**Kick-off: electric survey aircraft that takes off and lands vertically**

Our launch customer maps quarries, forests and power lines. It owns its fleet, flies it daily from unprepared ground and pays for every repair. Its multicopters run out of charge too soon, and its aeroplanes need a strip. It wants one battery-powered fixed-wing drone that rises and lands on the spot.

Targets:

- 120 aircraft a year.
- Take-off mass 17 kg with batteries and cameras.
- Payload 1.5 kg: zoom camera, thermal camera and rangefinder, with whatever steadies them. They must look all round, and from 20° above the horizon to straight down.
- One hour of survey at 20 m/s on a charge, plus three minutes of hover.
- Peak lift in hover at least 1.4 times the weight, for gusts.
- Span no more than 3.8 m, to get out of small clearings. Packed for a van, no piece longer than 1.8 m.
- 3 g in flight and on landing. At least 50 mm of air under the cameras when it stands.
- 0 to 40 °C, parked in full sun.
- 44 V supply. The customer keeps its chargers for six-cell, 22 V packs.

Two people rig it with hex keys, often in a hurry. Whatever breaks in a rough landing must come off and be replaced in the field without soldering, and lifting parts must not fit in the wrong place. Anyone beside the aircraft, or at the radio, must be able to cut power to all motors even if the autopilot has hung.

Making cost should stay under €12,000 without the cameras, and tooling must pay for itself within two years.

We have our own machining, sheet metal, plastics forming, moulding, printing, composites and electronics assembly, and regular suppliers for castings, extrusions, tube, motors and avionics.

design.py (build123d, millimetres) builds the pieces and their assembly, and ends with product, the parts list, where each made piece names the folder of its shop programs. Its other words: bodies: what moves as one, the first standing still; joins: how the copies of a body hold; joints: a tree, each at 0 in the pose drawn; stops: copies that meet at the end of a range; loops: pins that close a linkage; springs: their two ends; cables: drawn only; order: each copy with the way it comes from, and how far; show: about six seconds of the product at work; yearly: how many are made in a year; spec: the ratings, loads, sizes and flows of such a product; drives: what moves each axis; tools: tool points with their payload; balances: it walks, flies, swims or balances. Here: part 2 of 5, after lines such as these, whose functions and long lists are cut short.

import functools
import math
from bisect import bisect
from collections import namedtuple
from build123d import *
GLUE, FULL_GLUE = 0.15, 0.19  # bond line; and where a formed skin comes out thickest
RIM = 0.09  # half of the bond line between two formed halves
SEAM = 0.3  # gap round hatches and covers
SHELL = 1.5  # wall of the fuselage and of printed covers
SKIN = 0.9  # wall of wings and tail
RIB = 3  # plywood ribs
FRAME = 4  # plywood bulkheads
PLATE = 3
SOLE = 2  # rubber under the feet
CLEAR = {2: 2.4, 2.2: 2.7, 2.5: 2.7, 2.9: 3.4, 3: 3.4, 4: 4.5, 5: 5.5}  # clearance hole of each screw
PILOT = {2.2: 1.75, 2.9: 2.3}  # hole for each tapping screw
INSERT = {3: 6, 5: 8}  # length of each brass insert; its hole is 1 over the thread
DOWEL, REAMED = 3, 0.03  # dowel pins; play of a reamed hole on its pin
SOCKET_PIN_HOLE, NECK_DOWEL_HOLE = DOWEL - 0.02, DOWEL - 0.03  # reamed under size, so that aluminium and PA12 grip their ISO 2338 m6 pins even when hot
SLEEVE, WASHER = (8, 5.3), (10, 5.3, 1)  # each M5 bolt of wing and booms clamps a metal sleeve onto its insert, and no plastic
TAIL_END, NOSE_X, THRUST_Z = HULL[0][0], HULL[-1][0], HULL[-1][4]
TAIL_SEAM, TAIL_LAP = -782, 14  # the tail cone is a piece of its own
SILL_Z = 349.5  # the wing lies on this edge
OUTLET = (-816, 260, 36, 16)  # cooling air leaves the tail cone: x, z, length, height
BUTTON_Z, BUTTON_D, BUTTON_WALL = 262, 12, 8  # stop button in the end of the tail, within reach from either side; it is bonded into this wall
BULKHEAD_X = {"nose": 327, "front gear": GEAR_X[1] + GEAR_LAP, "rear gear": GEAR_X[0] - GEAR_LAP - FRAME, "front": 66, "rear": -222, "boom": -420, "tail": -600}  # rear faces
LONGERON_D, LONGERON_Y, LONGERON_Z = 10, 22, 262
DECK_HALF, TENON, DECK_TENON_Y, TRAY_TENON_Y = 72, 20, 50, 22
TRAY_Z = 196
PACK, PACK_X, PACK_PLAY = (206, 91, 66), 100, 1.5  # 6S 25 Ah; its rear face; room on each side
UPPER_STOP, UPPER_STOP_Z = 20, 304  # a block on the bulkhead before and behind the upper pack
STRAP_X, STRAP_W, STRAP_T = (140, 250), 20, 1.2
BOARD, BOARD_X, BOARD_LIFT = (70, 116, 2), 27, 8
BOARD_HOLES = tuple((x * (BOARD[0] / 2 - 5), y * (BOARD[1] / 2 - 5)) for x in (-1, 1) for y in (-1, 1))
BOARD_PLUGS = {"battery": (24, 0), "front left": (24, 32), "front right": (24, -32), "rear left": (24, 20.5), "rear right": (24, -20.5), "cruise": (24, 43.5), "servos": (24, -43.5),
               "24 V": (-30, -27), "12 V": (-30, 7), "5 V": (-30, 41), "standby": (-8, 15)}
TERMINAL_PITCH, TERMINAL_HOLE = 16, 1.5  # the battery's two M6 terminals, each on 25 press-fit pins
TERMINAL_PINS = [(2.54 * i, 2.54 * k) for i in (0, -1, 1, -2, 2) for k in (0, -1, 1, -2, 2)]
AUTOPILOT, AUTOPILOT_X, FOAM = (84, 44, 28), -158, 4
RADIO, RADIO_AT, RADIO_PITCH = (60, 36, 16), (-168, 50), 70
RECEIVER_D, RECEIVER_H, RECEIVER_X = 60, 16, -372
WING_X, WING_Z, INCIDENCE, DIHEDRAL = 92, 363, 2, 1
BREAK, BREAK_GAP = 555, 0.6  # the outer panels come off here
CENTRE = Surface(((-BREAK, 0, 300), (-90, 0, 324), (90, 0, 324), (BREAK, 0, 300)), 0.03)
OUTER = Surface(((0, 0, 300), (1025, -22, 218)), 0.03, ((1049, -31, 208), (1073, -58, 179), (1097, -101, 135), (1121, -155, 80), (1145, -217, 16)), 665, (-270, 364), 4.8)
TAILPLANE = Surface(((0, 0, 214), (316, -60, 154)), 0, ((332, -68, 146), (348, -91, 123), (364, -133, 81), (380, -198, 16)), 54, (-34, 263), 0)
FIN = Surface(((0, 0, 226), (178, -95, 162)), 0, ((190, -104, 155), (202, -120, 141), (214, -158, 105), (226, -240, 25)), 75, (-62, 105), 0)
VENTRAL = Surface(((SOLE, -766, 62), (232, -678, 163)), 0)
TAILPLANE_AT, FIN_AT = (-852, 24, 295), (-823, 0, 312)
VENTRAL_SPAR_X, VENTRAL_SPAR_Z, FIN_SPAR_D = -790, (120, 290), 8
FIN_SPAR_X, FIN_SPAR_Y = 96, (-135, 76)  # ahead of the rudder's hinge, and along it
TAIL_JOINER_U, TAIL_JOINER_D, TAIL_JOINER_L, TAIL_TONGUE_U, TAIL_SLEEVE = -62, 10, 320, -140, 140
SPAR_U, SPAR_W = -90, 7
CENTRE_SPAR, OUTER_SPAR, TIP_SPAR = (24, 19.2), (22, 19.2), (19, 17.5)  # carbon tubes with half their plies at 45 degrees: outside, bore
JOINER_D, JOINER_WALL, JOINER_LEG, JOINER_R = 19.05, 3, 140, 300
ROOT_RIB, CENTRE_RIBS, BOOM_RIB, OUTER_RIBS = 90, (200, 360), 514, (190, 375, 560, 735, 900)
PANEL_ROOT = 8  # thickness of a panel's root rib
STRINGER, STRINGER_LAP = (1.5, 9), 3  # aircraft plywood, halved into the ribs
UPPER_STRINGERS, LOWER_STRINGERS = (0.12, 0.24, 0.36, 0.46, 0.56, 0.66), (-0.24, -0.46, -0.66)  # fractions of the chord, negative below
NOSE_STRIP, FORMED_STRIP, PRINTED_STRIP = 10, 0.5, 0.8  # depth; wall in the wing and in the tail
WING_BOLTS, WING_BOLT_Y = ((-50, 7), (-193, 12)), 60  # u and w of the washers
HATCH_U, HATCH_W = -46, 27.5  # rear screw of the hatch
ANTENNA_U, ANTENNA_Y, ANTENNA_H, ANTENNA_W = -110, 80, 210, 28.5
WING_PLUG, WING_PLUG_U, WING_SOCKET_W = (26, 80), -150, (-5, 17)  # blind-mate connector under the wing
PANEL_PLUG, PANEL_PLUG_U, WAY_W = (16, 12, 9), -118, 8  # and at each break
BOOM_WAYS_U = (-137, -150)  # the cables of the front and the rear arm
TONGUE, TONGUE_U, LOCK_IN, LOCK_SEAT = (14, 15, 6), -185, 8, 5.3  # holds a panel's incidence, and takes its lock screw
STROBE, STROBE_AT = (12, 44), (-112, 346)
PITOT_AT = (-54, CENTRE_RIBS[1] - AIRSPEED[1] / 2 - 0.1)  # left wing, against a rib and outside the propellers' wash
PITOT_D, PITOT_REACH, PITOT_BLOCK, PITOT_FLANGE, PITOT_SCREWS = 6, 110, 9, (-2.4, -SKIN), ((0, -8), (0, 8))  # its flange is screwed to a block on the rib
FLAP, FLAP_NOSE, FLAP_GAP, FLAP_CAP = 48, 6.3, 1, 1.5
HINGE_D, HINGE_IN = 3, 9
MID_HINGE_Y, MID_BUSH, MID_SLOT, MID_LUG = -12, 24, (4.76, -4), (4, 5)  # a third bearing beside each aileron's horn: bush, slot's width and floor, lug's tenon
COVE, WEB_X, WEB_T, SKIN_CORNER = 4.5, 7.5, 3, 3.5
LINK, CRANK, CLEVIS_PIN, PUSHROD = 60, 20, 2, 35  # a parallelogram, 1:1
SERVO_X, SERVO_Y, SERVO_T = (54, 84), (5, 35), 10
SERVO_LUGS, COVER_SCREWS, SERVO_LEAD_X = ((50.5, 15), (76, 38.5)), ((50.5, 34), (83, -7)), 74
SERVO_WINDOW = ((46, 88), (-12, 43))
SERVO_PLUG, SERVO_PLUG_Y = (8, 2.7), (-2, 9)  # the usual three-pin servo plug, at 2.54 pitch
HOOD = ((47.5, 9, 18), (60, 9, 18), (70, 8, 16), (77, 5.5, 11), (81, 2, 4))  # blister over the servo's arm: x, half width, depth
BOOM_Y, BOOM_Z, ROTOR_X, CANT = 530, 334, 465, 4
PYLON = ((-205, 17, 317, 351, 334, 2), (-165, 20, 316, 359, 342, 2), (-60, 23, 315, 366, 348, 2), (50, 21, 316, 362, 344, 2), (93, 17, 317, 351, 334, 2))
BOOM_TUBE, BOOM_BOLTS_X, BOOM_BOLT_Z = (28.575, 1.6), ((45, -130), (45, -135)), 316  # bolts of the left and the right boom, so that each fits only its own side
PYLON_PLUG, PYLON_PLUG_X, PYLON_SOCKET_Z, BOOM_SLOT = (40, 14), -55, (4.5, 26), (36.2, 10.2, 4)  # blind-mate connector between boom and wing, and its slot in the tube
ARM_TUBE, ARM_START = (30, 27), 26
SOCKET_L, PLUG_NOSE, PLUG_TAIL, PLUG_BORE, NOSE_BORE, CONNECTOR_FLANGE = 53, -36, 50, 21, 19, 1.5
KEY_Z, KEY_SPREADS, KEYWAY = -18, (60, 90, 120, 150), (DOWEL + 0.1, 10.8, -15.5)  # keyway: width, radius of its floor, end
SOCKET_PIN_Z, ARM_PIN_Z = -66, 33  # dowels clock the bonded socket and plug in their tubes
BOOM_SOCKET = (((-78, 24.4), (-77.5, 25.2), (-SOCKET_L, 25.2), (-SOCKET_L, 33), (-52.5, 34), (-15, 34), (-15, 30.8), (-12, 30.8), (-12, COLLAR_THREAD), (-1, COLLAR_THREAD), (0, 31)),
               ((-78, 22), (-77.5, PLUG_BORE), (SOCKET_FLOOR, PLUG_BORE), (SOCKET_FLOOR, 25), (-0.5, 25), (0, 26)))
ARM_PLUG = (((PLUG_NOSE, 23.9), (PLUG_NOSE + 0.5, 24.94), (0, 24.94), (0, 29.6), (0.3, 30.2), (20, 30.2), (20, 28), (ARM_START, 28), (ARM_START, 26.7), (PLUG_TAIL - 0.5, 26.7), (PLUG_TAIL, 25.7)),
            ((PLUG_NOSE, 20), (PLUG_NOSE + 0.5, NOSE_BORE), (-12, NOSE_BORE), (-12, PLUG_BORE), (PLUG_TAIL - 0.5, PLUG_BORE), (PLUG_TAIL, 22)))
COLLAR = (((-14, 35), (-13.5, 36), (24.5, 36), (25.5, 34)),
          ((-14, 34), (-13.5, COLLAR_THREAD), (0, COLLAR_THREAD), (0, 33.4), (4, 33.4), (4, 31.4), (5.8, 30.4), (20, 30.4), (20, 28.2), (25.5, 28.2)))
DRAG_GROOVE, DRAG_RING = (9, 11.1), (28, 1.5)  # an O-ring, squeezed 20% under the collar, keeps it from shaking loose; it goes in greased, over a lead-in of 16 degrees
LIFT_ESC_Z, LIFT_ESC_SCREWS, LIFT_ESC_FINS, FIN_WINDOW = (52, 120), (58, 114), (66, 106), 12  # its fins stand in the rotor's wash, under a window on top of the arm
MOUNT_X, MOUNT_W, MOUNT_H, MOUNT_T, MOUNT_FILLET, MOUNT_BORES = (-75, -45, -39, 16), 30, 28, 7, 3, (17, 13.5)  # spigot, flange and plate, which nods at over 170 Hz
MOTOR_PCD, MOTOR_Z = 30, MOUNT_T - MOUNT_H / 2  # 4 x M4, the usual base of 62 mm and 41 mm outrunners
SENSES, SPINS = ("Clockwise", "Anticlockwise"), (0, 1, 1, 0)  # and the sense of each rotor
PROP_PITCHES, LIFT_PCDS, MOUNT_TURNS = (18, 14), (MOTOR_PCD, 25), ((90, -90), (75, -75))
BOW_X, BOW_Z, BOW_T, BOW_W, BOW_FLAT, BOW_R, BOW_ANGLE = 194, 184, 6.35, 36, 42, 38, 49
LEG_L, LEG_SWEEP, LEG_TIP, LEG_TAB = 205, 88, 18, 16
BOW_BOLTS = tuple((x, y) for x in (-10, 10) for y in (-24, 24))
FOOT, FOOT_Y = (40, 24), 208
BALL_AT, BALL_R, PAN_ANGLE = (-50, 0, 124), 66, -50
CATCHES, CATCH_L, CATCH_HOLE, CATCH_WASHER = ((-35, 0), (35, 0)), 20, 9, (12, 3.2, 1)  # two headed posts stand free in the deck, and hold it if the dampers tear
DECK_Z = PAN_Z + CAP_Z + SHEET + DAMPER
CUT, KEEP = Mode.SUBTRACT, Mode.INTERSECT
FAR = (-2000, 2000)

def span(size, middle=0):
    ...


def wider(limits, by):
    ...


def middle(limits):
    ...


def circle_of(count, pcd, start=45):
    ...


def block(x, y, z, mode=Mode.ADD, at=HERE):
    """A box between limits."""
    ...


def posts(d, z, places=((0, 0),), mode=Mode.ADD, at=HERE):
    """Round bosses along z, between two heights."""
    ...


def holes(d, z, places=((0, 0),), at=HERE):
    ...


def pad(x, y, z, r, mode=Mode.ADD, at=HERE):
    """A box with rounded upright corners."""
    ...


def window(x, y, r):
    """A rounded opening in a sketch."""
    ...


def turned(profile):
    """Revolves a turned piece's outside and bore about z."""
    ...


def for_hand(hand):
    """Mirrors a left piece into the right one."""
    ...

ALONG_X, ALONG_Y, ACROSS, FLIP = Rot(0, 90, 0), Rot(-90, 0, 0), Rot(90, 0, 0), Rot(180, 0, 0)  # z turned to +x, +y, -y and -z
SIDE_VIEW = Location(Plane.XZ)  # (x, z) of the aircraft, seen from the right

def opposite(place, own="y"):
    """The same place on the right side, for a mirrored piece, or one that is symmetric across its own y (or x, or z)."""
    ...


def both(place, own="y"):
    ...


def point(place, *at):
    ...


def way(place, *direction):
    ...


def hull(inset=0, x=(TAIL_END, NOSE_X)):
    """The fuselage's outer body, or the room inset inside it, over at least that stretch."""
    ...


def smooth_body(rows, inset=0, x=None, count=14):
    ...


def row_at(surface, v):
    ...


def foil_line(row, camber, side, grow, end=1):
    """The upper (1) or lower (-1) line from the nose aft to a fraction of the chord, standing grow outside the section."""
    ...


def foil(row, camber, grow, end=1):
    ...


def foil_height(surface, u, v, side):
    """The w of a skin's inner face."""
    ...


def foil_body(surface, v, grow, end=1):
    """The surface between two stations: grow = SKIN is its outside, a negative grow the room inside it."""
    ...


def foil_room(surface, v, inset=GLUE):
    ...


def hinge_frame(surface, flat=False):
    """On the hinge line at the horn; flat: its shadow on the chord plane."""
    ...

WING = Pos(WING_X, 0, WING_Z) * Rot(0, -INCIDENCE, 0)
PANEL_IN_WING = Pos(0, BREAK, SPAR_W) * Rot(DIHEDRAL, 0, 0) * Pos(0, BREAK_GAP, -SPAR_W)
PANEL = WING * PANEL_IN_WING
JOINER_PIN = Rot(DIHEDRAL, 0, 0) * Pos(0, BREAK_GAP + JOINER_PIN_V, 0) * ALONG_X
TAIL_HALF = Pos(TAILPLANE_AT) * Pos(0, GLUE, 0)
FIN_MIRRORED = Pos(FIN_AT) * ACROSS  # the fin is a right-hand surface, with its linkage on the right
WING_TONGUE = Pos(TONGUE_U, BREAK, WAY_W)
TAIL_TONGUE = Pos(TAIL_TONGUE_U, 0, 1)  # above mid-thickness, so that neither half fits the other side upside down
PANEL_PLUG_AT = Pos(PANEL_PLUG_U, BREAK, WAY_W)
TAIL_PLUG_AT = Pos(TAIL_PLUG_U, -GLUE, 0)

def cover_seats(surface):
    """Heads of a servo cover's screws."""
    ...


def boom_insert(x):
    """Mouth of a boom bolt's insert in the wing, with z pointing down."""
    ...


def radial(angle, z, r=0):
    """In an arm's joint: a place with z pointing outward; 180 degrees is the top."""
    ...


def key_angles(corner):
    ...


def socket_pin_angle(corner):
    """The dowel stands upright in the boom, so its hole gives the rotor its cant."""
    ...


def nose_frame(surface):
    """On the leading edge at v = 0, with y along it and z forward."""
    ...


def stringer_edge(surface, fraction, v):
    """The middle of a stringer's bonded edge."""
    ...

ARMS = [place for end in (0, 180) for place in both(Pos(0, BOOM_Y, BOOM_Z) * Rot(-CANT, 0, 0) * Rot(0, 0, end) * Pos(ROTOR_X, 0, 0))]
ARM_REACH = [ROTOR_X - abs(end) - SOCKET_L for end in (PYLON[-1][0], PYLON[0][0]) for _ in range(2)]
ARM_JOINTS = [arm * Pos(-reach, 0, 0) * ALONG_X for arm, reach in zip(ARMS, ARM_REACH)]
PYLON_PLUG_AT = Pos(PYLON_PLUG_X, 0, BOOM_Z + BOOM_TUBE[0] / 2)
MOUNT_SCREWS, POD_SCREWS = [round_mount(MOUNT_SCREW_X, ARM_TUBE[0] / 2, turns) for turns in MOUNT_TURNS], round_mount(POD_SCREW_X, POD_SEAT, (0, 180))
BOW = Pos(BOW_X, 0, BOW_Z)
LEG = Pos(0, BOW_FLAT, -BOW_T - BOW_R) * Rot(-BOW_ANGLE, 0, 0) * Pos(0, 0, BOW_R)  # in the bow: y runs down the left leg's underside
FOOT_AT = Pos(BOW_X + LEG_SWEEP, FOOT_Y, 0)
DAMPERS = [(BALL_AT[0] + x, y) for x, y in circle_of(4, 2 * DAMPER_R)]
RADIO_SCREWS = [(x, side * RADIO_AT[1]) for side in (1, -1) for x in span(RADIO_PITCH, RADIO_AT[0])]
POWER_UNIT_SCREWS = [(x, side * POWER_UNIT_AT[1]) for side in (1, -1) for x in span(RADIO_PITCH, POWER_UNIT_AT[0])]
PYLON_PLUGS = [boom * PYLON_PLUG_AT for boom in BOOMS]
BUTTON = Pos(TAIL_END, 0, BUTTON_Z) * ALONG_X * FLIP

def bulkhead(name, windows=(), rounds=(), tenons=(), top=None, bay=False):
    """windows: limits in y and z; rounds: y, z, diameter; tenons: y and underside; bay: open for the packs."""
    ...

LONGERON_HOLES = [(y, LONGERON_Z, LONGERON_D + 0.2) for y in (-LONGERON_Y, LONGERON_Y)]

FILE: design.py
def make_rear_bulkhead():
    return bulkhead("rear", [(span(112), (274, 326)), (span(96), (208, 242))], LONGERON_HOLES, [(DECK_TENON_Y, DECK_Z)], SILL_Z)


def make_boom_bulkhead():
    return bulkhead("boom", [(span(84), (276, 324)), (span(72), (216, 248))], LONGERON_HOLES)


def make_tail_bulkhead():
    return bulkhead("tail", [(span(56), (274, 308)), (span(48), (224, 250))], LONGERON_HOLES)


def tenoned(x, half, tenon_y):
    """In a sketch: a plate between two bulkheads, with a pair of tenons through each."""
    with Locations((middle(x), 0)):
        Rectangle(x[1] - x[0], 2 * half)
        with Locations((0, tenon_y), (0, -tenon_y)):
            Rectangle(x[1] - x[0] + 2 * FRAME, TENON)


def make_deck():
    with BuildPart() as deck:
        with BuildSketch(Plane.XY.offset(DECK_Z)):
            tenoned((BULKHEAD_X["rear"] + FRAME, BULKHEAD_X["front"]), DECK_HALF, DECK_TENON_Y)
            for d, places in ((48, [BALL_AT[:2]]), (CLEAR[4], DAMPERS), (CATCH_HOLE, [(BALL_AT[0] + x, y) for x, y in CATCHES]),
                              (CLEAR[3], RADIO_SCREWS + POWER_UNIT_SCREWS + [(BOARD_X + x, y) for x, y in BOARD_HOLES])):
                with Locations(*places):
                    Circle(d / 2, mode=CUT)
            window(span(BOARD[0] - 20, BOARD_X), span(BOARD[1] - 30), 10)
            for y in span(2 * RADIO_AT[1]):
                window(span(RADIO[0] - 6, RADIO_AT[0]), span(RADIO[1] - 12, y), 8)
        extrude(amount=PLATE)
    return deck.part


def make_battery_tray():
    with BuildPart() as tray:
        with BuildSketch(Plane.XY.offset(TRAY_Z)):
            tenoned((BULKHEAD_X["front"] + FRAME, BULKHEAD_X["nose"]), PACK[1] / 2, TRAY_TENON_Y)
            for x in STRAP_X:
                window(span(46, x + math.copysign(8, x - BOW_X)), span(56), 10)
            with Locations(*[(BOW_X + x, y) for x, y in BOW_BOLTS]):
                Circle(3.5, mode=CUT)
        extrude(amount=PLATE)
    return tray.part


def make_receiver_shelf():
    x = (BULKHEAD_X["boom"] + FRAME, BULKHEAD_X["rear"])
    with BuildPart() as shelf:
        with BuildSketch(Plane.XY.offset(LONGERON_Z + LONGERON_D / 2)):
            with Locations((middle(x), 0)):
                Rectangle(x[1] - x[0], RECEIVER_D + 4)
            window((RECEIVER_X + RECEIVER_D / 2 + 10, x[1] - 14), span(30), 10)
        extrude(amount=PLATE)
    return shelf.part


def make_battery_stop():
    with BuildPart() as stop:
        block((-18, 0), span(70), (0, 2.5))
        block((-2.5, 0), span(70), (0, 26))
        with BuildSketch(Plane.XZ.offset(-25), Plane.XZ.offset(25)):
            Polygon((-18, 2), (-2, 2), (-2, 24), align=None)
        extrude(amount=1.25, both=True)
    return stop.part


def upper_stop(length):
    """A square tube with one end closed, which is bonded to the bulkhead."""
    with BuildPart() as stop:
        pad(span(UPPER_STOP), span(UPPER_STOP), (0, length), 4)
        pad(span(UPPER_STOP - 4), span(UPPER_STOP - 4), (2, length), 2, CUT)
    return stop.part


def make_rear_pack_stop():
    return upper_stop(PACK_X - PACK_PLAY - BULKHEAD_X["front"] - FRAME)


def make_front_pack_stop():
    return upper_stop(BULKHEAD_X["nose"] - PACK_X - PACK[0] - PACK_PLAY)


def make_foam_pad():
    with BuildPart() as foam:
        pad(span(AUTOPILOT[0]), span(AUTOPILOT[1]), (0, FOAM), 4)
    return foam.part


def make_power_board():
    with BuildPart() as board:
        pad(span(BOARD[0]), span(BOARD[1]), (0, BOARD[2]), 3)
        holes(3.2, (0, BOARD[2]), BOARD_HOLES)
        for y in span(TERMINAL_PITCH):
            holes(TERMINAL_HOLE, (0, BOARD[2]), TERMINAL_PINS, Pos(BOARD_PLUGS["battery"][0], y))
    return board.part


# ================================================================ legs

def leg_outline():
    """The left leg below its bend: (x, distance down the leg)."""
    knee = LEG_L - LEG_TAB
    return [(-BOW_W / 2, 0), (BOW_W / 2, 0), (LEG_SWEEP + LEG_TIP / 2, knee), (LEG_SWEEP + LEG_TIP / 2, LEG_L), (LEG_SWEEP - LEG_TIP / 2, LEG_L), (LEG_SWEEP - LEG_TIP / 2, knee)]


def make_leg_bow():
    with BuildPart() as bow:
        block(span(BOW_W), (0, BOW_FLAT), (-BOW_T, 0))
        revolve(bow.faces().sort_by(Axis.Y)[-1], Axis((0, BOW_FLAT, -BOW_T - BOW_R), (-1, 0, 0)), BOW_ANGLE)
        with BuildSketch(Plane(LEG)):
            Polygon(*leg_outline(), align=None)
        extrude(amount=BOW_T)
        mirror(about=Plane.XZ)
        holes(CLEAR[5], (-BOW_T, 0), BOW_BOLTS)
    return bow.part


def make_foot():
    tab = FOOT_AT.inverse() * BOW * LEG * Pos(LEG_SWEEP, LEG_L, BOW_T / 2)
    with BuildPart() as foot:
        for z, size in ((SOLE + 2.5, 1), (SOLE + 7, 0.55)):
            with BuildSketch(Plane.XY.offset(z)):
                Ellipse(FOOT[0] / 2 * size, FOOT[1] / 2 * size)
        loft()
        with BuildSketch(Plane.XY.offset(SOLE)):
            Ellipse(FOOT[0] / 2, FOOT[1] / 2)
        extrude(amount=2.5)
        pad(span(LEG_TIP + 4.4), span(BOW_T + 4.4), (-4, LEG_TAB - 1), 2.5, at=tab * ACROSS)
        block(span(LEG_TIP + 2 * GLUE), (-LEG_TAB, 0), span(BOW_T + 2 * GLUE), CUT, tab)
    return foot.part


def make_foot_sole():
    with BuildPart() as sole:
        with BuildSketch():
            Ellipse(FOOT[0] / 2, FOOT[1] / 2)
        extrude(amount=SOLE)
    return sole.part


# ================================================================ wing and tail: what all surfaces share

def skin_openings(surface, side):
    """What the router cuts from a left-hand skin, as outlines on the chord plane."""
    cuts = []
    if surface.notch:
        cuts.append((hinge_frame(surface, True), (-FLAP - 20, COVE), (surface.notch[0], surface.notch[1] + 30), SKIN_CORNER))
    if surface.notch and side < 0:
        cuts.append((hinge_frame(surface, True), *SERVO_WINDOW, SKIN_CORNER))
    if surface is OUTER and side < 0:
        cuts.append((Pos(STROBE_AT), span(STROBE[0] + 1), span(STROBE[1] + 1), SKIN_CORNER))
    if surface is CENTRE and side < 0:
        cuts.append((Pos(WING_PLUG_U, 0), span(WING_PLUG[0] + 4), span(WING_PLUG[1] + 4), SKIN_CORNER))
        cuts += [(Pos(point(WING.inverse() * plug, 0, 0, 3)[:2]), span(PYLON_PLUG[0] - 2), span(PYLON_PLUG[1] - 2), SKIN_CORNER) for plug in PYLON_PLUGS]
    return cuts


def skin_holes(surface, side):
    """What is drilled in a skin: u, v, diameter."""
    if surface is not CENTRE:
        return []
    if side > 0:
        paired = [*((u, WING_BOLT_Y, WASHER[0] + 1) for u, _ in WING_BOLTS), (ANTENNA_U, ANTENNA_Y, 7), (TONGUE_U, BREAK - LOCK_IN, 6.5)]
    else:
        paired = [(u, WING_BOLT_Y, SLEEVE[0] + 0.5) for u, _ in WING_BOLTS]
    booms = [(point(WING.inverse() * boom_insert(x), 0, 0, 4)[0], y, SLEEVE[0] + 0.5) for y, bolts in zip((BOOM_Y, -BOOM_Y), BOOM_BOLTS_X) for x in bolts]
    single = [(HATCH_U, 0, 6)] if side > 0 else [*booms, (*PITOT_AT, PITOT_D + 1), *((PITOT_AT[0] + u, PITOT_AT[1] + v, 4.5) for u, v in PITOT_SCREWS)]
    return [(u, hand * v, d) for u, v, d in paired for hand in (1, -1)] + single


def skin(surface, side, hand=1):
    def ring(row):
        outer, inner = foil_line(row, surface.camber, side, SKIN), foil_line(row, surface.camber, side, 0)
        edge = Vector((outer @ 1).X, row[0], 0)
        return Wire([outer, Edge.make_line(outer @ 1, edge), Edge.make_line(edge, inner @ 1), inner, Edge.make_line(inner @ 0, outer @ 0)])
    with BuildPart() as sheet:
        add(Solid.make_loft([ring(row) for row in surface.rows], ruled=True))
        block(FAR, FAR, span(2 * RIM), CUT)
        for at, x, y, r in skin_openings(surface, side):
            pad(x, y, (-40, 40), r, CUT, at)
        for u, v, d in skin_holes(surface, side):
            holes(d, (-40, 40), [(u, v)])
        for_hand(hand)
    return sheet.part


def behind_web(surface):
    """Cuts away all that lies behind the front face of the hinge spar."""
    block((-200, WEB_X + WEB_T), FAR, (-50, 50), CUT, hinge_frame(surface))


# Each kind: its surface, from and to v, the ribs that it crosses, and its fractions of the chord. The short ones end before the aileron's servo
Stringers = namedtuple("Stringers", "surface v ribs fractions")
STRINGERS = {"Middle stringer": Stringers(CENTRE, span(2 * (ROOT_RIB + RIB)), (-ROOT_RIB - RIB, ROOT_RIB), (UPPER_STRINGERS[0], UPPER_STRINGERS[-1], LOWER_STRINGERS[-1])),
             "Centre stringer": Stringers(CENTRE, wider((ROOT_RIB + RIB, BOOM_RIB), -0.1), CENTRE_RIBS, UPPER_STRINGERS + LOWER_STRINGERS),
             "Long stringer": Stringers(OUTER, (PANEL_ROOT + 0.1, OUTER_RIBS[4] + RIB), OUTER_RIBS, UPPER_STRINGERS[:3] + UPPER_STRINGERS[5:]),
             "Short stringer": Stringers(OUTER, (PANEL_ROOT + 0.1, OUTER.horn - 25), OUTER_RIBS[:3], UPPER_STRINGERS[3:5] + LOWER_STRINGERS)}


def stringer(name):
    """Lies along y, with its bonded edge at z = 0."""
    _, v, ribs, _ = STRINGERS[name]
    with BuildPart() as strip:
        block(span(STRINGER[0]), span(v[1] - v[0]), (-STRINGER[1], 0))
        for rib in ribs:
            block(FAR, span(RIB + 0.7, rib + RIB / 2 - middle(v)), (-STRINGER[1], -STRINGER_LAP), CUT)
    return strip.part


def stringer_places(name):
    """Those of the left side, then those of the right."""
    surface, v, _, fractions = STRINGERS[name]

    def place(fraction):
        first, last = (stringer_edge(surface, fraction, at) for at in v)
        across = (last - first).cross(Vector(0, 0, fraction))
        return (WING if surface is CENTRE else PANEL) * Location(Plane((first + last) / 2, across, across.cross(last - first)))
    lefts = [place(fraction) for fraction in fractions]
    return lefts + [opposite(left, "x") for left in lefts if v[0] > 0]


def nose_strip_lines(surface, v, inset):
    """The nose of the section at v, below and above, in the leading edge's frame."""
    return [foil_line(row_at(surface, v), surface.camber, side, -inset, 0.1).moved(nose_frame(surface).inverse()) for side in (-1, 1)]


def nose_strip(surface, y, wall, hand=1):
    def ring(v):
        outer, inner = nose_strip_lines(surface, v, GLUE), nose_strip_lines(surface, v, GLUE + wall)
        return Wire([*outer, Edge.make_line(outer[1] @ 1, inner[1] @ 1), *inner, Edge.make_line(inner[0] @ 1, outer[0] @ 1)])
    with BuildPart() as strip:
        add(Solid.make_loft([ring(row[0]) for row in surface.rows], ruled=True))
        block(FAR, y, (-NOSE_STRIP, 1), KEEP)
        for_hand(hand)
    return strip.part


def wing_rib(surface, v, spar):
    row = row_at(surface, v + RIB)
    mean = lambda u: (foil_height(surface, u, row[0], 1) + foil_height(surface, u, row[0], -1)) / 2
    depth = lambda u: foil_height(surface, u, row[0], 1) - foil_height(surface, u, row[0], -1)
    short = surface.notch and v > surface.horn + surface.notch[0]
    outline = lambda inset, end: Plane.XZ.offset(-row[0]).to_local_coords(Face(foil(row, surface.camber, -inset, end)))
    notches = [fraction for kind in STRINGERS.values() if kind.surface is surface and v in kind.ribs for fraction in kind.fractions]
    lightened = [round(row[1] - fraction * row[2]) for fraction in (0.18, 0.61, 0.72 if surface is CENTRE else 0.51)]
    with BuildSketch() as nose:  # room for the nose strip
        with Locations((row[1], 0)):
            Rectangle(2 * NOSE_STRIP + 2, 40)
        add(outline(2 * GLUE + FORMED_STRIP, 0.1), mode=CUT)
    with BuildPart() as rib:
        with BuildSketch(Plane.XZ):
            add(outline(GLUE, 0.9))
            add(nose.sketch, mode=CUT)
            for edge in (stringer_edge(surface, fraction, v + RIB / 2) for fraction in notches):
                with Locations((edge.X, edge.Z)):
                    Rectangle(STRINGER[0] + 0.4, 2 * STRINGER_LAP + 0.2, mode=CUT)
            if short:
                web = hinge_frame(surface) * Pos(WEB_X + WEB_T + 0.05, row[0] - surface.horn + 4, 0)
                with Locations(Pos(web.position.X, web.position.Z) * Rot(0, 0, surface.droop)):
                    Rectangle(200, 60, align=(Align.MAX, Align.CENTER), mode=CUT)
            with Locations((SPAR_U, SPAR_W)):
                Circle(spar[0] / 2 + 0.1, mode=CUT)
            if surface is CENTRE:
                window((BOOM_WAYS_U[1] - 10, PANEL_PLUG_U + 6), span(15, WAY_W), 7)
            for u in lightened + [PANEL_PLUG_U] * (surface is OUTER):
                with Locations((u, round(mean(u), 1))):
                    Circle(round(depth(u) - 11) / 2, mode=CUT)
        extrude(amount=RIB, dir=(0, 1, 0))
    return rib.part


def tip_cap(surface, hand=1):
    root, hinge = surface.rows[-1], hinge_frame(surface)
    inward = Vector(way(hinge, 0, -1, 0))
    with BuildPart() as spigot:
        add(Solid.extrude(Face(foil(root, surface.camber, -GLUE, 0.9)), inward * 12))
        block((-200, WEB_X + WEB_T + 0.5), FAR, (-50, 50), CUT, hinge)
    with BuildPart() as hollow:
        rows = [(root[0] + inward.Y * 14, root[1] + inward.X * 14, root[2]), root, *surface.tip[:-2]]
        add(Solid.make_loft([foil(row, surface.camber, -0.4 if row in surface.tip else -1.2, 0.7) for row in rows], ruled=True))
        block((-200, WEB_X + WEB_T + 2.5), FAR, (-50, 50), CUT, hinge)
        if surface is FIN:
            block((FIN_SPAR_X - FIN_SPAR_D, 200), FAR, (-50, 50), CUT, hinge)
    with BuildPart() as cap:
        add(Solid.make_loft([foil(row, surface.camber, SKIN) for row in (root, *surface.tip)]))
        add(spigot.part)
        add(hollow.part, mode=CUT)
        block((-FLAP - 20, WEB_X), (0, surface.notch[1]), (-30, 30), CUT, hinge)
        holes(HINGE_D + 0.1, (0, surface.notch[1] + HINGE_IN + 0.5), at=hinge * ALONG_Y)
        if surface is FIN:
            holes(FIN_SPAR_D + 0.2, (0, FIN_SPAR_Y[1] + 0.5), [(FIN_SPAR_X, 0)], hinge * ALONG_Y)
        for_hand(hand)
    return cap.part


def servo_reach(surface):
    return surface.horn - 30, surface.horn + 70


def servo_frame(surface, hand=1):
    hinge, plan, v = hinge_frame(surface), hinge_frame(surface, True), servo_reach(surface)
    with BuildPart() as recess:
        pad(*SERVO_WINDOW, (-30, 0), SKIN_CORNER, at=plan)
        add(foil_room(surface, v, 1.1), mode=CUT)
    with BuildPart() as frame:
        pad(wider(SERVO_WINDOW[0], 2.5), wider(SERVO_WINDOW[1], 2.5), (-30, 30), SKIN_CORNER + 2.5, at=plan)
        add(foil_room(surface, v, FULL_GLUE), mode=KEEP)
        add(recess.part, mode=CUT)
        block(wider(SERVO_X, 0.25), wider(SERVO_Y, 0.25), (-30, SERVO_T / 2), CUT, hinge)
        block((SERVO_WINDOW[0][0] + 1.5, SERVO_LEAD_X + SERVO_PLUG[0] / 2 + 1), (-6, SERVO_Y[0]), (-30, 6), CUT, hinge)
        holes(8, (-30, 1), SERVO_LUGS, hinge)
        holes(PILOT[2.2], (1, 7), SERVO_LUGS, hinge)
        block(span(SERVO_PLUG[0] + 1, SERVO_LEAD_X), (-20, 0), span(SERVO_PLUG[1] + 1.5), CUT, hinge)
        for seat in cover_seats(surface):
            holes(PILOT[2.2], (-10.5, 2), at=seat)
        for_hand(hand)
    return frame.part


def hood(inset):
    ends = [(x - inset * (k == len(HOOD) - 1) - 3 * inset * (k == 0), half - inset, deep - inset) for k, (x, half, deep) in enumerate(HOOD)]
    return Solid.make_loft([Wire([Edge.make_ellipse(deep, half, Plane((x, 0, -10), (0, 0, 1), (1, 0, 0)))]) for x, half, deep in ends])


def servo_cover(surface, hand=1):
    hinge, plan, v = hinge_frame(surface), hinge_frame(surface, True), servo_reach(surface)
    with BuildPart() as cover:
        pad(wider(SERVO_WINDOW[0], -0.5), wider(SERVO_WINDOW[1], -0.5), (-30, 0), SKIN_CORNER, at=plan)
        add(foil_body(surface, v, SKIN), mode=KEEP)
        add(hood(0).moved(hinge))
        add(foil_room(surface, v, 1.08), mode=CUT)
        block(FAR, FAR, (0, 50), CUT)
        add(hood(1.2).moved(hinge), mode=CUT)
        for seat in cover_seats(surface):
            holes(CLEAR[2.2], (-4, 0), at=seat)
            holes(4.6, (0, 3), at=seat)
        for_hand(hand)
    return cover.part


def flap_section(inset=0, end=FLAP):
    """A round nose and two flat flanks, inset from the outside."""
    lean = math.asin((FLAP_NOSE - SKIN) / FLAP)
    r = FLAP_NOSE - inset
    shoulder, tail = (-r * math.sin(lean), r * math.cos(lean)), (r - end * math.sin(lean)) / math.cos(lean)
    with BuildSketch(Plane.XZ) as section:
        with BuildLine():
            ThreePointArc(shoulder, (r, 0), (shoulder[0], -shoulder[1]))
            Polyline(shoulder, (-end, tail), (-end, -tail), (shoulder[0], -shoulder[1]))
        make_face()
    return section.sketch


FLAP_HOLLOW = (SKIN, FLAP - 8)


def flap_reach(surface):
    return wider(surface.notch, -FLAP_GAP - FLAP_CAP)


def flap(surface):
    """One hollow section serves all five control surfaces."""
    length = flap_reach(surface)[1] - flap_reach(surface)[0]
    with BuildPart() as profile:
        extrude(flap_section(), length / 2, both=True)
        extrude(flap_section(*FLAP_HOLLOW), length / 2, both=True, mode=CUT)
    return profile.part


def make_flap_cap():
    with BuildPart() as cap:
        extrude(flap_section(), FLAP_CAP, dir=(0, 1, 0))
        extrude(flap_section(SKIN + 0.1, FLAP - 16), 9, dir=(0, -1, 0))
        posts(7, (0, FLAP_CAP + FLAP_GAP - 0.25), at=ALONG_Y)
        holes(HINGE_D + REAMED, (-10, 4), at=ALONG_Y)
    return cap.part


def make_horn():
    with BuildPart() as horn:
        extrude(flap_section(-1.6, 26), 7, both=True)
        block((-30, -4), FAR, (-20, 0), KEEP)
        with BuildSketch(Plane.XZ):
            Polygon((-24, -4), (-3.5, -CRANK - 1), (3, -CRANK + 1), (-4, -6), align=None)
            with Locations((0, -CRANK)):
                Circle(3.8)
                Circle((CLEVIS_PIN + REAMED) / 2, mode=CUT)
        extrude(amount=1.5, both=True)
        extrude(flap_section(-0.05), 8, both=True, mode=CUT)
    return horn.part


def make_hinge_block():
    with BuildPart() as bearing:
        with BuildSketch(Plane.XZ):
            Polygon((WEB_X, 6), (-20, 3), (-20, -3), (WEB_X, -6), align=None)
            Circle(HINGE_D / 2 + 0.05, mode=CUT)
        extrude(amount=HINGE_IN + 1)
    return bearing.part


def web_reach(surface):
    """From the hinge block to just short of the tip cap."""
    hinge = hinge_frame(surface)
    ends = [(surface.rows[-1][0] - (hinge * Pos(x, 0, 0)).position.Y) / way(hinge, 0, 1, 0)[1] for x in (WEB_X, WEB_X + WEB_T)]
    return surface.notch[0] - HINGE_IN - 1, math.floor(min(ends) - 0.5)


def hinge_spar(surface):
    """Tapers with the room between the skins."""
    hinge = hinge_frame(surface)

    def edge(y, side):
        at = (hinge * Pos(WEB_X, y, side * FLAP_NOSE)).position
        skin_at = hinge.inverse() * Pos(at.X, at.Y, foil_height(surface, at.X, at.Y, side))
        return y, round(skin_at.position.Z - side * GLUE, 1)
    inner, outer = web_reach(surface)
    with BuildPart() as spar:
        with BuildSketch(Plane.YZ.offset(-WEB_T / 2)):
            Polygon(edge(inner, -1), edge(outer, -1), edge(outer, 1), edge(inner, 1), align=None)
            if surface is OUTER:
                with Locations((MID_HINGE_Y, 0)):
                    Rectangle(MID_LUG[0] + 0.2, MID_LUG[1] + 0.2, mode=CUT)
        extrude(amount=WEB_T)
    return spar.part


def tongue(at):
    """Reaches inboard from a panel's root; the lock screw draws it against the roof of its pocket."""
    with BuildPart() as lug:
        block(span(TONGUE[0]), (-TONGUE[1], 3), span(TONGUE[2]))
        chamfer(lug.edges().group_by(Axis.Y)[0], 0.8)
        holes(4, span(TONGUE[2]), [(0, -LOCK_IN)])
    return lug.part.moved(at)


def tongue_pocket(at):
    block(span(TONGUE[0] + 0.3), (-TONGUE[1] - 1, 1), (-TONGUE[2] / 2 - 0.25, TONGUE[2] / 2 + 0.02), CUT, at)
    holes(CLEAR[3], (0, LOCK_SEAT), [(0, -LOCK_IN)], at)
    holes(6.5, (LOCK_SEAT, 16), [(0, -LOCK_IN)], at)


# ================================================================ wing

def make_centre_upper_skin():
    return skin(CENTRE, 1)


def make_centre_lower_skin():
    return skin(CENTRE, -1)


def make_centre_box():
    """Ties the spar to the four wing bolts, and carries the antennas and the wing's socket."""
    (front, _), (rear, _) = WING_BOLTS
    bolts = [(u, y) for u in (front, rear) for y in span(2 * WING_BOLT_Y)]
    jacks = [(ANTENNA_U, y) for y in span(2 * ANTENNA_Y)]
    with BuildPart() as box:
        with BuildSketch(Plane.XY.offset(-20)):
            with Locations(*[((front + rear) / 2, y) for y in span(2 * WING_BOLT_Y)]):
                Rectangle(front - rear, 8)
            with Locations(*[(SPAR_U, y) for y in span(2 * WING_BOLT_Y)]):  # the booms' torque enters here
                Rectangle(CENTRE_SPAR[0] + 14, 20)
            with Locations(*[(u, 0) for u in (front, *span(WING_PLUG[0] + 2.7, WING_PLUG_U))]):
                Rectangle(2.5, 2 * WING_BOLT_Y)
            with Locations(*[(u, math.copysign((WING_BOLT_Y + ANTENNA_Y) / 2, y)) for u, y in jacks]):
                Rectangle(6, ANTENNA_Y - WING_BOLT_Y)
            for d, places in ((15, bolts), (13, jacks), (10, [(HATCH_U, 0)])):
                with Locations(*places):
                    Circle(d / 2)
        extrude(amount=60)
        for edge in (stringer_edge(CENTRE, UPPER_STRINGERS[k], 0) for k in (1, 2, 4)):  # they carry the stringers on across the fuselage
            block(span(RIB, edge.X), span(2 * ROOT_RIB), (edge.Z - STRINGER[1], 40))
        for y in span(WING_PLUG[1] - 4):  # shoulders for the socket
            block(span(WING_PLUG[0] + 2, WING_PLUG_U), span(8, y), (WING_SOCKET_W[1] - 2, WING_SOCKET_W[1] + 3))
        block(span(WING_PLUG[0] + 0.2, WING_PLUG_U), span(WING_PLUG[1] + 0.2), WING_SOCKET_W, CUT)
        add(foil_room(CENTRE, (-89, 89)), mode=KEEP)
        holes(CENTRE_SPAR[0] + 0.2, span(180), [(SPAR_U, -SPAR_W)], ALONG_Y)
        for y in span(2 * WING_BOLT_Y):
            pad((BOOM_WAYS_U[1] - 7, PANEL_PLUG_U + 2), span(18, -WAY_W), span(9, y), 4, CUT, ALONG_Y)
        for u, seat in WING_BOLTS:
            holes(SLEEVE[0] + 0.2, (-20, seat), [(u, y) for y in span(2 * WING_BOLT_Y)])
            holes(WASHER[0] + 0.5, (seat, 40), [(u, y) for y in span(2 * WING_BOLT_Y)])
        holes(8.1, (-20, 40), jacks)
        for u, y in jacks:
            block((u - 8, u), span(4, y), (-2, 12), CUT)
        holes(4, (10, 40), [(HATCH_U, 0)])
    return box.part


def boom_rib(hand):
    """Hardpoint at the break: takes the boom's bolts, the panel's tongue and the sockets of both."""
    v, bolts, plug = (BOOM_RIB, BREAK), [WING.inverse() * boom_insert(x) for x in BOOM_BOLTS_X[hand < 0]], WING.inverse() * PYLON_PLUGS[0]
    with BuildPart() as rib:
        block((-290, 5), (v[0], v[0] + 3), (-20, 40))
        block((-290, 5), (v[1] - 4, v[1]), (-20, 40))
        for bolt in bolts:
            posts(15, (-40, 10), at=bolt)
            block(span(4, bolt.position.X), v, (-20, 40))
        posts(CENTRE_SPAR[0] + 7, v, [(SPAR_U, -SPAR_W)], at=ALONG_Y)
        block(span(TONGUE[0] + 7, TONGUE_U), (v[1] - TONGUE[1] - 3, v[1]), (-20, 40))
        block(span(PANEL_PLUG[0] + 4), (-PANEL_PLUG[1], 0), span(PANEL_PLUG[2] + 4), at=PANEL_PLUG_AT)
        block(span(PYLON_PLUG[0] + 4), (v[0] + 1 - BOOM_Y, PYLON_PLUG[1] / 2 + 2), (0, PYLON_SOCKET_Z[1] + 2), at=plug)
        add(foil_room(CENTRE, (v[0] - 1, v[1] + 1)), mode=KEEP)
        block(span(PYLON_PLUG[0] + 0.2), (v[0] + 3 - BOOM_Y, PYLON_PLUG[1] / 2 + 0.1), (0, PYLON_SOCKET_Z[1]), CUT, plug)
        holes(CENTRE_SPAR[0] + 0.2, wider(v, 1), [(SPAR_U, -SPAR_W)], ALONG_Y)
        pad((BOOM_WAYS_U[1] - 10, PANEL_PLUG_U + 6), span(15, -WAY_W), (v[0] - 1, v[0] + 4), 7, CUT, ALONG_Y)
        block(span(PANEL_PLUG[0] + 0.2), (-PANEL_PLUG[1] - 1, 1), span(PANEL_PLUG[2] + 0.2), CUT, PANEL_PLUG_AT)
        tongue_pocket(WING_TONGUE)
        for bolt in bolts:
            holes(6, (-INSERT[5] - 2, 5), at=bolt)
            holes(SLEEVE[0] + 0.3, (0, 10), at=bolt)  # the sleeves locate the boom
        for_hand(hand)
    return rib.part


def root_rib(hand):
    inboard = PANEL_IN_WING.inverse()
    with BuildPart() as rib:
        add(foil_room(OUTER, (0, PANEL_ROOT)))
        for u in ((-66, -30), (-166, -136), (-240, -202)):
            pad(u, span(10, -WAY_W + 1.5), (-1, 9), 4, CUT, ALONG_Y)
        add(tongue(inboard * WING_TONGUE))
        holes(OUTER_SPAR[0] + 0.2, (-1, 9), [(SPAR_U, -SPAR_W)], ALONG_Y)
        block(span(PANEL_PLUG[0] + 0.2), (-1, 12), span(PANEL_PLUG[2] + 0.2), CUT, inboard * PANEL_PLUG_AT)
        for_hand(hand)
    return rib.part


def make_wing_joiner():
    """Bent to the dihedral; bonded into the outer spar, it slides into the centre spar."""
    tip = JOINER_LEG * Vector(0, math.cos(math.radians(DIHEDRAL)), math.sin(math.radians(DIHEDRAL)))
    with BuildPart() as joiner:
        with BuildLine():
            FilletPolyline((0, -JOINER_LEG, 0), (0, 0, 0), tip, radius=JOINER_R)
        with BuildSketch(Plane.XZ.offset(JOINER_LEG)):
            Circle(JOINER_D / 2)
            Circle(JOINER_D / 2 - JOINER_WALL, mode=CUT)
        sweep()
        holes(DOWEL, span(JOINER_D + 2), at=JOINER_PIN)
    return joiner.part

def make_left_boom_rib():
    return boom_rib(1)


def make_left_root_rib():
    return root_rib(1)


def make_left_upper_skin():
    return skin(OUTER, 1, 1)


def make_left_lower_skin():
    return skin(OUTER, -1, 1)


def make_left_wing_tip():
    return tip_cap(OUTER, 1)


def make_left_aileron_servo_frame():
    return servo_frame(OUTER, 1)


def make_left_aileron_servo_cover():
    return servo_cover(OUTER, 1)


def make_right_boom_rib():
    return boom_rib(-1)


def make_right_root_rib():
    return root_rib(-1)


def make_right_upper_skin():
    return skin(OUTER, 1, -1)


def make_right_lower_skin():
    return skin(OUTER, -1, -1)


def make_right_wing_tip():
    return tip_cap(OUTER, -1)


def make_right_aileron_servo_frame():
    return servo_frame(OUTER, -1)


def make_right_aileron_servo_cover():
    return servo_cover(OUTER, -1)


def make_middle_stringer():
    return stringer("Middle stringer")


def make_centre_stringer():
    return stringer("Centre stringer")


def make_long_stringer():
    return stringer("Long stringer")


def make_short_stringer():
    return stringer("Short stringer")


CENTRE_STRIP_Y, OUTER_STRIP_Y = span(2 * BOOM_RIB - 2), (PANEL_ROOT + 1, OUTER.rows[-1][0] - 14)


def make_centre_nose_strip():
    return nose_strip(CENTRE, CENTRE_STRIP_Y, FORMED_STRIP)


def make_left_nose_strip():
    return nose_strip(OUTER, OUTER_STRIP_Y, FORMED_STRIP)


def make_right_nose_strip():
    return nose_strip(OUTER, OUTER_STRIP_Y, FORMED_STRIP, -1)


def make_centre_root_rib():
    return wing_rib(CENTRE, ROOT_RIB, CENTRE_SPAR)


def make_centre_rib_a():
    return wing_rib(CENTRE, CENTRE_RIBS[0], CENTRE_SPAR)


def make_centre_rib_b():
    return wing_rib(CENTRE, CENTRE_RIBS[1], CENTRE_SPAR)


def make_outer_rib_a():
    return wing_rib(OUTER, OUTER_RIBS[0], OUTER_SPAR)


def make_outer_rib_b():
    return wing_rib(OUTER, OUTER_RIBS[1], OUTER_SPAR)


def make_outer_rib_c():
    return wing_rib(OUTER, OUTER_RIBS[2], OUTER_SPAR)


def make_outer_rib_d():
    return wing_rib(OUTER, OUTER_RIBS[3], TIP_SPAR)


def make_outer_rib_e():
    return wing_rib(OUTER, OUTER_RIBS[4], TIP_SPAR)


AILERON_SLOT_Y = MID_HINGE_Y - middle(flap_reach(OUTER))


def make_aileron():
    with BuildPart() as aileron:
        add(flap(OUTER))
        block((MID_SLOT[1], FLAP_NOSE + 1), span(MID_SLOT[0], AILERON_SLOT_Y), FAR, CUT)
    return aileron.part


def make_aileron_bush():
    with BuildPart() as bush:
        extrude(flap_section(SKIN + 0.1, FLAP - 24), MID_BUSH / 2, both=True)
        block((MID_SLOT[1], FLAP_NOSE), span(MID_SLOT[0]), FAR, CUT)
        holes(HINGE_D + REAMED, span(MID_BUSH), at=ALONG_Y)
    return bush.part


def make_hinge_lug():
    with BuildPart() as lug:
        with BuildSketch(Plane.XZ):
            Polygon((WEB_X, 4.5), (0, HINGE_D), (0, -HINGE_D), (WEB_X, -4.5), align=None)
            Circle(HINGE_D)
            with Locations((WEB_X + WEB_T / 2, 0)):
                Rectangle(WEB_T, MID_LUG[1])
            Circle((HINGE_D + REAMED) / 2, mode=CUT)
        extrude(amount=MID_LUG[0] / 2, both=True)
    return lug.part


def make_aileron_spar():
    return hinge_spar(OUTER)


# ================================================================ tail

def make_tail_cone():
    x, stub, fin = (TAIL_END, TAIL_SEAM), TAILPLANE_AT[1], FIN_MIRRORED * hinge_frame(FIN)
    longerons, front = [(-z, y) for y, z, _ in LONGERON_HOLES], TAIL_SEAM + TAIL_LAP
    with BuildPart() as hollow:
        add(hull(SHELL, x))
        block((TAIL_END + BUTTON_WALL, TAIL_SEAM - 2), FAR, FAR, KEEP)
        block((TAIL_END, TAILPLANE_AT[0] + 4), FAR, (TAILPLANE_AT[2] - 15, 400), CUT)
        posts(FIN_SPAR_D + 5, (200, 320), [(VENTRAL_SPAR_X, 0)], CUT)
        posts(FIN_SPAR_D + 5, (FIN_SPAR_Y[0] - 3, 0), [(FIN_SPAR_X, 0)], CUT, fin * ALONG_Y)
    with BuildPart() as spigot:
        add(hull(SHELL + GLUE, x))
        block((TAIL_SEAM - 1, front), FAR, FAR, KEEP)
    with BuildPart() as cone:
        add(hull(0, x))
        block((TAIL_END - 1, TAIL_SEAM), FAR, FAR, KEEP)
        add(spigot.part)
        for y in (stub, -stub - 20):
            add(Solid.extrude(Face(foil(TAILPLANE.rows[0], 0, SKIN + SEAM)), (0, 20, 0)).moved(Pos(TAILPLANE_AT[0], y, TAILPLANE_AT[2])), mode=CUT)
        add(Solid.extrude(Face(foil(TAILPLANE.rows[0], 0, SKIN)), (0, 2 * stub, 0)).moved(Pos(TAILPLANE_AT[0], -stub, TAILPLANE_AT[2])))  # roots of the tailplane
        add(foil_body(FIN, (-26, -GLUE), SKIN).moved(FIN_MIRRORED))  # and of the fin
        add(hollow.part, mode=CUT)
        for side in (1, -1):
            pad((-254, -230), sorted((9 * side, 22 * side)), (TAIL_SEAM - 4, front + 1), 5, CUT, ALONG_X)
            pad((-288, -271), sorted((8 * side, 21 * side)), (TAIL_SEAM - 14, front + 1), 5, CUT, ALONG_X)  # cable ways
        holes(LONGERON_D + 0.2, (TAIL_SEAM + 1, front + 1), longerons, ALONG_X)
        holes(BUTTON_D + 0.2, (-BUTTON_WALL - 1, 1), at=BUTTON)
        pad(span(OUTLET[2], OUTLET[0]), span(OUTLET[3], OUTLET[1]), (20, 50), 6, CUT, SIDE_VIEW)
        pad(span(OUTLET[2], OUTLET[0]), span(OUTLET[3], OUTLET[1]), (-50, -20), 6, CUT, SIDE_VIEW)
        for socket in both(TAIL_HALF * TAIL_PLUG_AT, "z"):  # each stands on a shoulder
            block(span(PANEL_PLUG[0] + 0.2), (-PANEL_PLUG[1], 1), span(PANEL_PLUG[2] + 0.2), CUT, socket)
            block(span(PANEL_PLUG[0] - 3), (-stub, 0), span(PANEL_PLUG[2] - 2), CUT, socket)
        pad((-976, -926), span(20), (270, TAILPLANE_AT[2] + 6), 5, CUT)  # the servos' leads come up here
        pad((-888, -868), span(38), (270, TAILPLANE_AT[2] + 6), 5, CUT)
        pad((-886, -842), span(14), (270, FIN_AT[2] - 3), 5, CUT)
        pad((-946, -921), span(7), (TAILPLANE_AT[2], FIN_AT[2]), 3, CUT)
        holes(TAIL_JOINER_D + 0.2, span(2 * stub + 2), [(TAILPLANE_AT[0] + TAIL_JOINER_U, TAILPLANE_AT[2])], SIDE_VIEW)
        holes(FIN_SPAR_D + 0.2, (FIN_SPAR_Y[0], -60), [(FIN_SPAR_X, 0)], fin * ALONG_Y)
        holes(FIN_SPAR_D + 0.2, (200, VENTRAL_SPAR_Z[1]), [(VENTRAL_SPAR_X, 0)])
        tongue_pocket(TAIL_HALF * TAIL_TONGUE)
        tongue_pocket(Pos(0, -2 * (stub + GLUE), 0) * TAIL_HALF * TAIL_TONGUE * Rot(0, 0, 180))
    return cone.part


def make_ventral_fin():
    v = (VENTRAL.rows[0][0], VENTRAL.rows[1][0])
    with BuildPart() as hollow:
        add(foil_body(VENTRAL, (v[0] + 25, v[1] + 1), -GLUE, 0.85).moved(ACROSS))
        block(span(FIN_SPAR_D + 4, VENTRAL_SPAR_X), FAR, FAR, CUT)
    with BuildPart() as fin:
        add(foil_body(VENTRAL, v, SHELL).moved(ACROSS))
        add(hollow.part, mode=CUT)
        add(hull(-GLUE, (-850, -670)), mode=CUT)
        holes(FIN_SPAR_D + 0.2, (VENTRAL_SPAR_Z[0], v[1]), [(VENTRAL_SPAR_X, 0)])
    return fin.part


def make_tail_shoe():
    with BuildPart() as shoe:
        with BuildSketch():
            add(Pos(0, 0, -SOLE) * ACROSS * Face(foil(VENTRAL.rows[0], 0, SHELL)))
        extrude(amount=SOLE, dir=(0, 0, 1))
    return shoe.part


def tailplane_root(hand):
    """Root rib, sleeve for the joiner and middle rib in one."""
    with BuildPart() as outer:
        add(foil_room(TAILPLANE, (TAIL_SLEEVE - 3, TAIL_SLEEVE)))
        behind_web(TAILPLANE)
        block(FAR, FAR, (-NOSE_STRIP - 1, 5), CUT, nose_frame(TAILPLANE))
    with BuildPart() as root:
        add(foil_room(TAILPLANE, (0, 5)))
        posts(TAIL_JOINER_D + 3.5, (1, TAIL_SLEEVE - 1), [(TAIL_JOINER_U, 0)], at=ALONG_Y)
        add(outer.part)
        add(tongue(TAIL_TONGUE))
        holes(TAIL_JOINER_D + 0.2, (-1, TAIL_SLEEVE + 1), [(TAIL_JOINER_U, 0)], ALONG_Y)
        block(span(PANEL_PLUG[0] + 0.2), (-1, PANEL_PLUG[1]), span(PANEL_PLUG[2] + 0.2), CUT, TAIL_PLUG_AT)
        for_hand(hand)
    return root.part


def make_left_tailplane_root():
    return tailplane_root(1)


def make_right_tailplane_root():
    return tailplane_root(-1)


def make_fin_root():
    with BuildPart() as root:
        add(foil_room(FIN, (0, 6)))
        holes(FIN_SPAR_D + 0.2, (-120, 0), [(FIN_SPAR_X, 0)], hinge_frame(FIN) * ALONG_Y)
        holes(SERVO_PLUG[0] + 1.5, (-120, 0), [(SERVO_LEAD_X, 0)], hinge_frame(FIN) * ALONG_Y)
        for_hand(-1)
    return root.part


def make_tailplane_nose_strip():
    return nose_strip(TAILPLANE, (8, 304), PRINTED_STRIP)


def make_fin_nose_strip():
    return nose_strip(FIN, (13, 185), PRINTED_STRIP)


def make_left_tailplane_upper_skin():
    return skin(TAILPLANE, 1, 1)


def make_left_tailplane_lower_skin():
    return skin(TAILPLANE, -1, 1)


def make_left_elevator_servo_frame():
    return servo_frame(TAILPLANE, 1)


def make_left_elevator_servo_cover():
    return servo_cover(TAILPLANE, 1)


def make_right_tailplane_upper_skin():
    return skin(TAILPLANE, 1, -1)


def make_right_tailplane_lower_skin():
    return skin(TAILPLANE, -1, -1)


def make_right_elevator_servo_frame():
    return servo_frame(TAILPLANE, -1)


def make_right_elevator_servo_cover():
    return servo_cover(TAILPLANE, -1)


def make_tailplane_tip():
    return tip_cap(TAILPLANE)


def make_elevator():
    return flap(TAILPLANE)


def make_elevator_spar():
    return hinge_spar(TAILPLANE)


def make_fin_left_skin():
    return skin(FIN, 1, -1)


def make_fin_right_skin():
    return skin(FIN, -1, -1)


def make_fin_tip():
    return tip_cap(FIN, -1)


def make_rudder_servo_frame():
    return servo_frame(FIN, -1)


def make_rudder_servo_cover():
    return servo_cover(FIN, -1)


def make_rudder():
    return flap(FIN)


def make_rudder_spar():
    return hinge_spar(FIN)


# ================================================================ booms

SOCKET_PINS = [(x, 0) for x in wider((PYLON[0][0], PYLON[-1][0]), SOCKET_L + SOCKET_PIN_Z)]


def boom_pylon(side):
    """side: 0 is the left boom, 1 the right one."""
    bolts = [(x, 0) for x in BOOM_BOLTS_X[side]]
    with BuildPart() as hollow:
        add(smooth_body(PYLON, 2, wider(BOOM_BOLTS_X[side][::-1], -12)))
        block(FAR, FAR, (300, BOOM_Z + 13), KEEP)
    with BuildPart() as pylon:
        add(smooth_body(PYLON))
        add(hollow.part, mode=CUT)
        add(Solid.extrude(Face(foil(row_at(CENTRE, BOOM_Y), CENTRE.camber, SKIN + 0.05)), (0, 80, 0)).moved(Pos(0, -BOOM_Y - 40, 0) * WING), mode=CUT)
        holes(BOOM_TUBE[0] + 0.2, (PYLON[0][0] - 1, PYLON[-1][0] + 1), [(-BOOM_Z, 0)], ALONG_X)
        posts(14, (BOOM_BOLT_Z - 3.5, BOOM_BOLT_Z + 2.5), bolts)
        holes(SLEEVE[0] + 0.2, (300, 370), bolts)
        holes(WASHER[0] + 0.5, (300, BOOM_BOLT_Z), bolts)
        holes(DOWEL + 0.4, (BOOM_Z, 370), SOCKET_PINS)
        block(span(PYLON_PLUG[0] + 1), span(PYLON_PLUG[1] + 1), (-5, 20), CUT, PYLON_PLUG_AT)
    return pylon.part


def make_left_pylon():
    return boom_pylon(0)


def make_right_pylon():
    return boom_pylon(1)


def boom_tube(side):
    with BuildPart() as tube:
        posts(BOOM_TUBE[0], (PYLON[0][0], PYLON[-1][0]), at=ALONG_X)
        holes(BOOM_TUBE[0] - 2 * BOOM_TUBE[1], FAR, at=ALONG_X)
        holes(SLEEVE[0] + 0.1, (-20, 20), [(x, 0) for x in BOOM_BOLTS_X[side]])
        holes(DOWEL, (0, 20), SOCKET_PINS)
        pad(span(BOOM_SLOT[0], PYLON_PLUG_X), span(BOOM_SLOT[1]), (0, 20), BOOM_SLOT[2], CUT)
    return tube.part


def make_left_boom_tube():
    return boom_tube(0)


def make_right_boom_tube():
    return boom_tube(1)


def boom_socket(corner):
    with BuildPart() as socket:
        turned(BOOM_SOCKET)
        for angle in key_angles(corner):
            holes(SOCKET_PIN_HOLE, (0, 20), at=radial(angle, KEY_Z))
        holes(SOCKET_PIN_HOLE, (0, 20), at=radial(socket_pin_angle(corner), SOCKET_PIN_Z))
    return socket.part


def arm_plug(corner):
    width, floor, end = KEYWAY
    with BuildPart() as plug:
        turned(ARM_PLUG)
        add(ring(32, DRAG_RING[0], DRAG_GROOVE), mode=CUT)
        for angle in key_angles(corner):
            with BuildSketch(Plane(radial(angle, PLUG_NOSE, floor))):
                SlotOverall(2 * (end - PLUG_NOSE), width)
            extrude(amount=3, mode=CUT)
        holes(DOWEL, span(30), [(0, ARM_PIN_Z)], ACROSS)
    return plug.part


def make_front_left_boom_socket():
    return boom_socket(0)


def make_front_right_boom_socket():
    return boom_socket(1)


def make_rear_left_boom_socket():
    return boom_socket(2)


def make_rear_right_boom_socket():
    return boom_socket(3)


def make_front_left_arm_plug():
    return arm_plug(0)


def make_front_right_arm_plug():
    return arm_plug(1)


def make_rear_left_arm_plug():
    return arm_plug(2)


def make_rear_right_arm_plug():
    return arm_plug(3)


def arm_tube(corner):
    """Roll-wrapped over an inner ply of glass, which keeps the carbon off the aluminium; it comes cut, drilled and painted."""
    in_joint = ARM_JOINTS[corner].inverse() * ARMS[corner]
    with BuildPart() as arm:
        add(ring(*ARM_TUBE, (ARM_START, ARM_REACH[corner] + MOUNT_X[1])))
        holes(DOWEL, span(32), [(0, ARM_PIN_Z)], ACROSS)
        pad(span(LIFT_ESC_FINS[1] - LIFT_ESC_FINS[0]), span(FIN_WINDOW), (0, 20), 4, CUT, radial(180, middle(LIFT_ESC_FINS)))
        for z in LIFT_ESC_SCREWS:
            holes(CLEAR[3], (0, 20), at=radial(180, z))
        for seat in MOUNT_SCREWS[SPINS[corner]] + POD_SCREWS:
            holes(3.1, (-6, 1), at=in_joint * seat)
    return arm.part


def o_ring(bore, cord):
    with BuildPart() as seal:
        Torus((bore + cord) / 2, cord / 2)
    return seal.part


def make_collar():
    with BuildPart() as collar:
        turned(COLLAR)
    return collar.part


MOUNT_SPIGOT, MOUNT_CORNER = ARM_TUBE[1] - 0.1, 11


def motor_mount(spin):
    with BuildPart() as mount:
        with BuildSketch(Plane.YZ.offset(MOUNT_X[1])) as flange:
            Rectangle(MOUNT_W, MOUNT_H)
            fillet(flange.vertices().group_by(Axis.Y)[-1], MOUNT_CORNER)
        extrude(amount=MOUNT_X[2] - MOUNT_X[1])
        posts(MOUNT_SPIGOT, MOUNT_X[:2], at=ALONG_X)
        chamfer(mount.edges().group_by(Axis.X)[0], 0.5)
        block(MOUNT_X[2:], span(MOUNT_W), (-MOUNT_H / 2, MOTOR_Z))
        fillet(mount.edges().filter_by(Axis.Y).sort_by_distance((MOUNT_X[2], 0, MOTOR_Z))[0], MOUNT_FILLET)
        holes(MOUNT_BORES[0], MOUNT_X[:2], at=ALONG_X)
        holes(MOUNT_BORES[1], (MOUNT_X[1], MOUNT_X[2] + MOUNT_FILLET), at=ALONG_X)
        for seat in MOUNT_SCREWS[spin] + POD_SCREWS:
            holes(3, (-10, 0), at=seat)
        holes(CLEAR[4], (-MOUNT_H / 2, MOTOR_Z), circle_of(4, LIFT_PCDS[spin]))
        holes(14, (-MOUNT_H / 2, MOTOR_Z))
    return mount.part


def make_clockwise_motor_mount():
    return motor_mount(0)


def make_anticlockwise_motor_mount():
    return motor_mount(1)
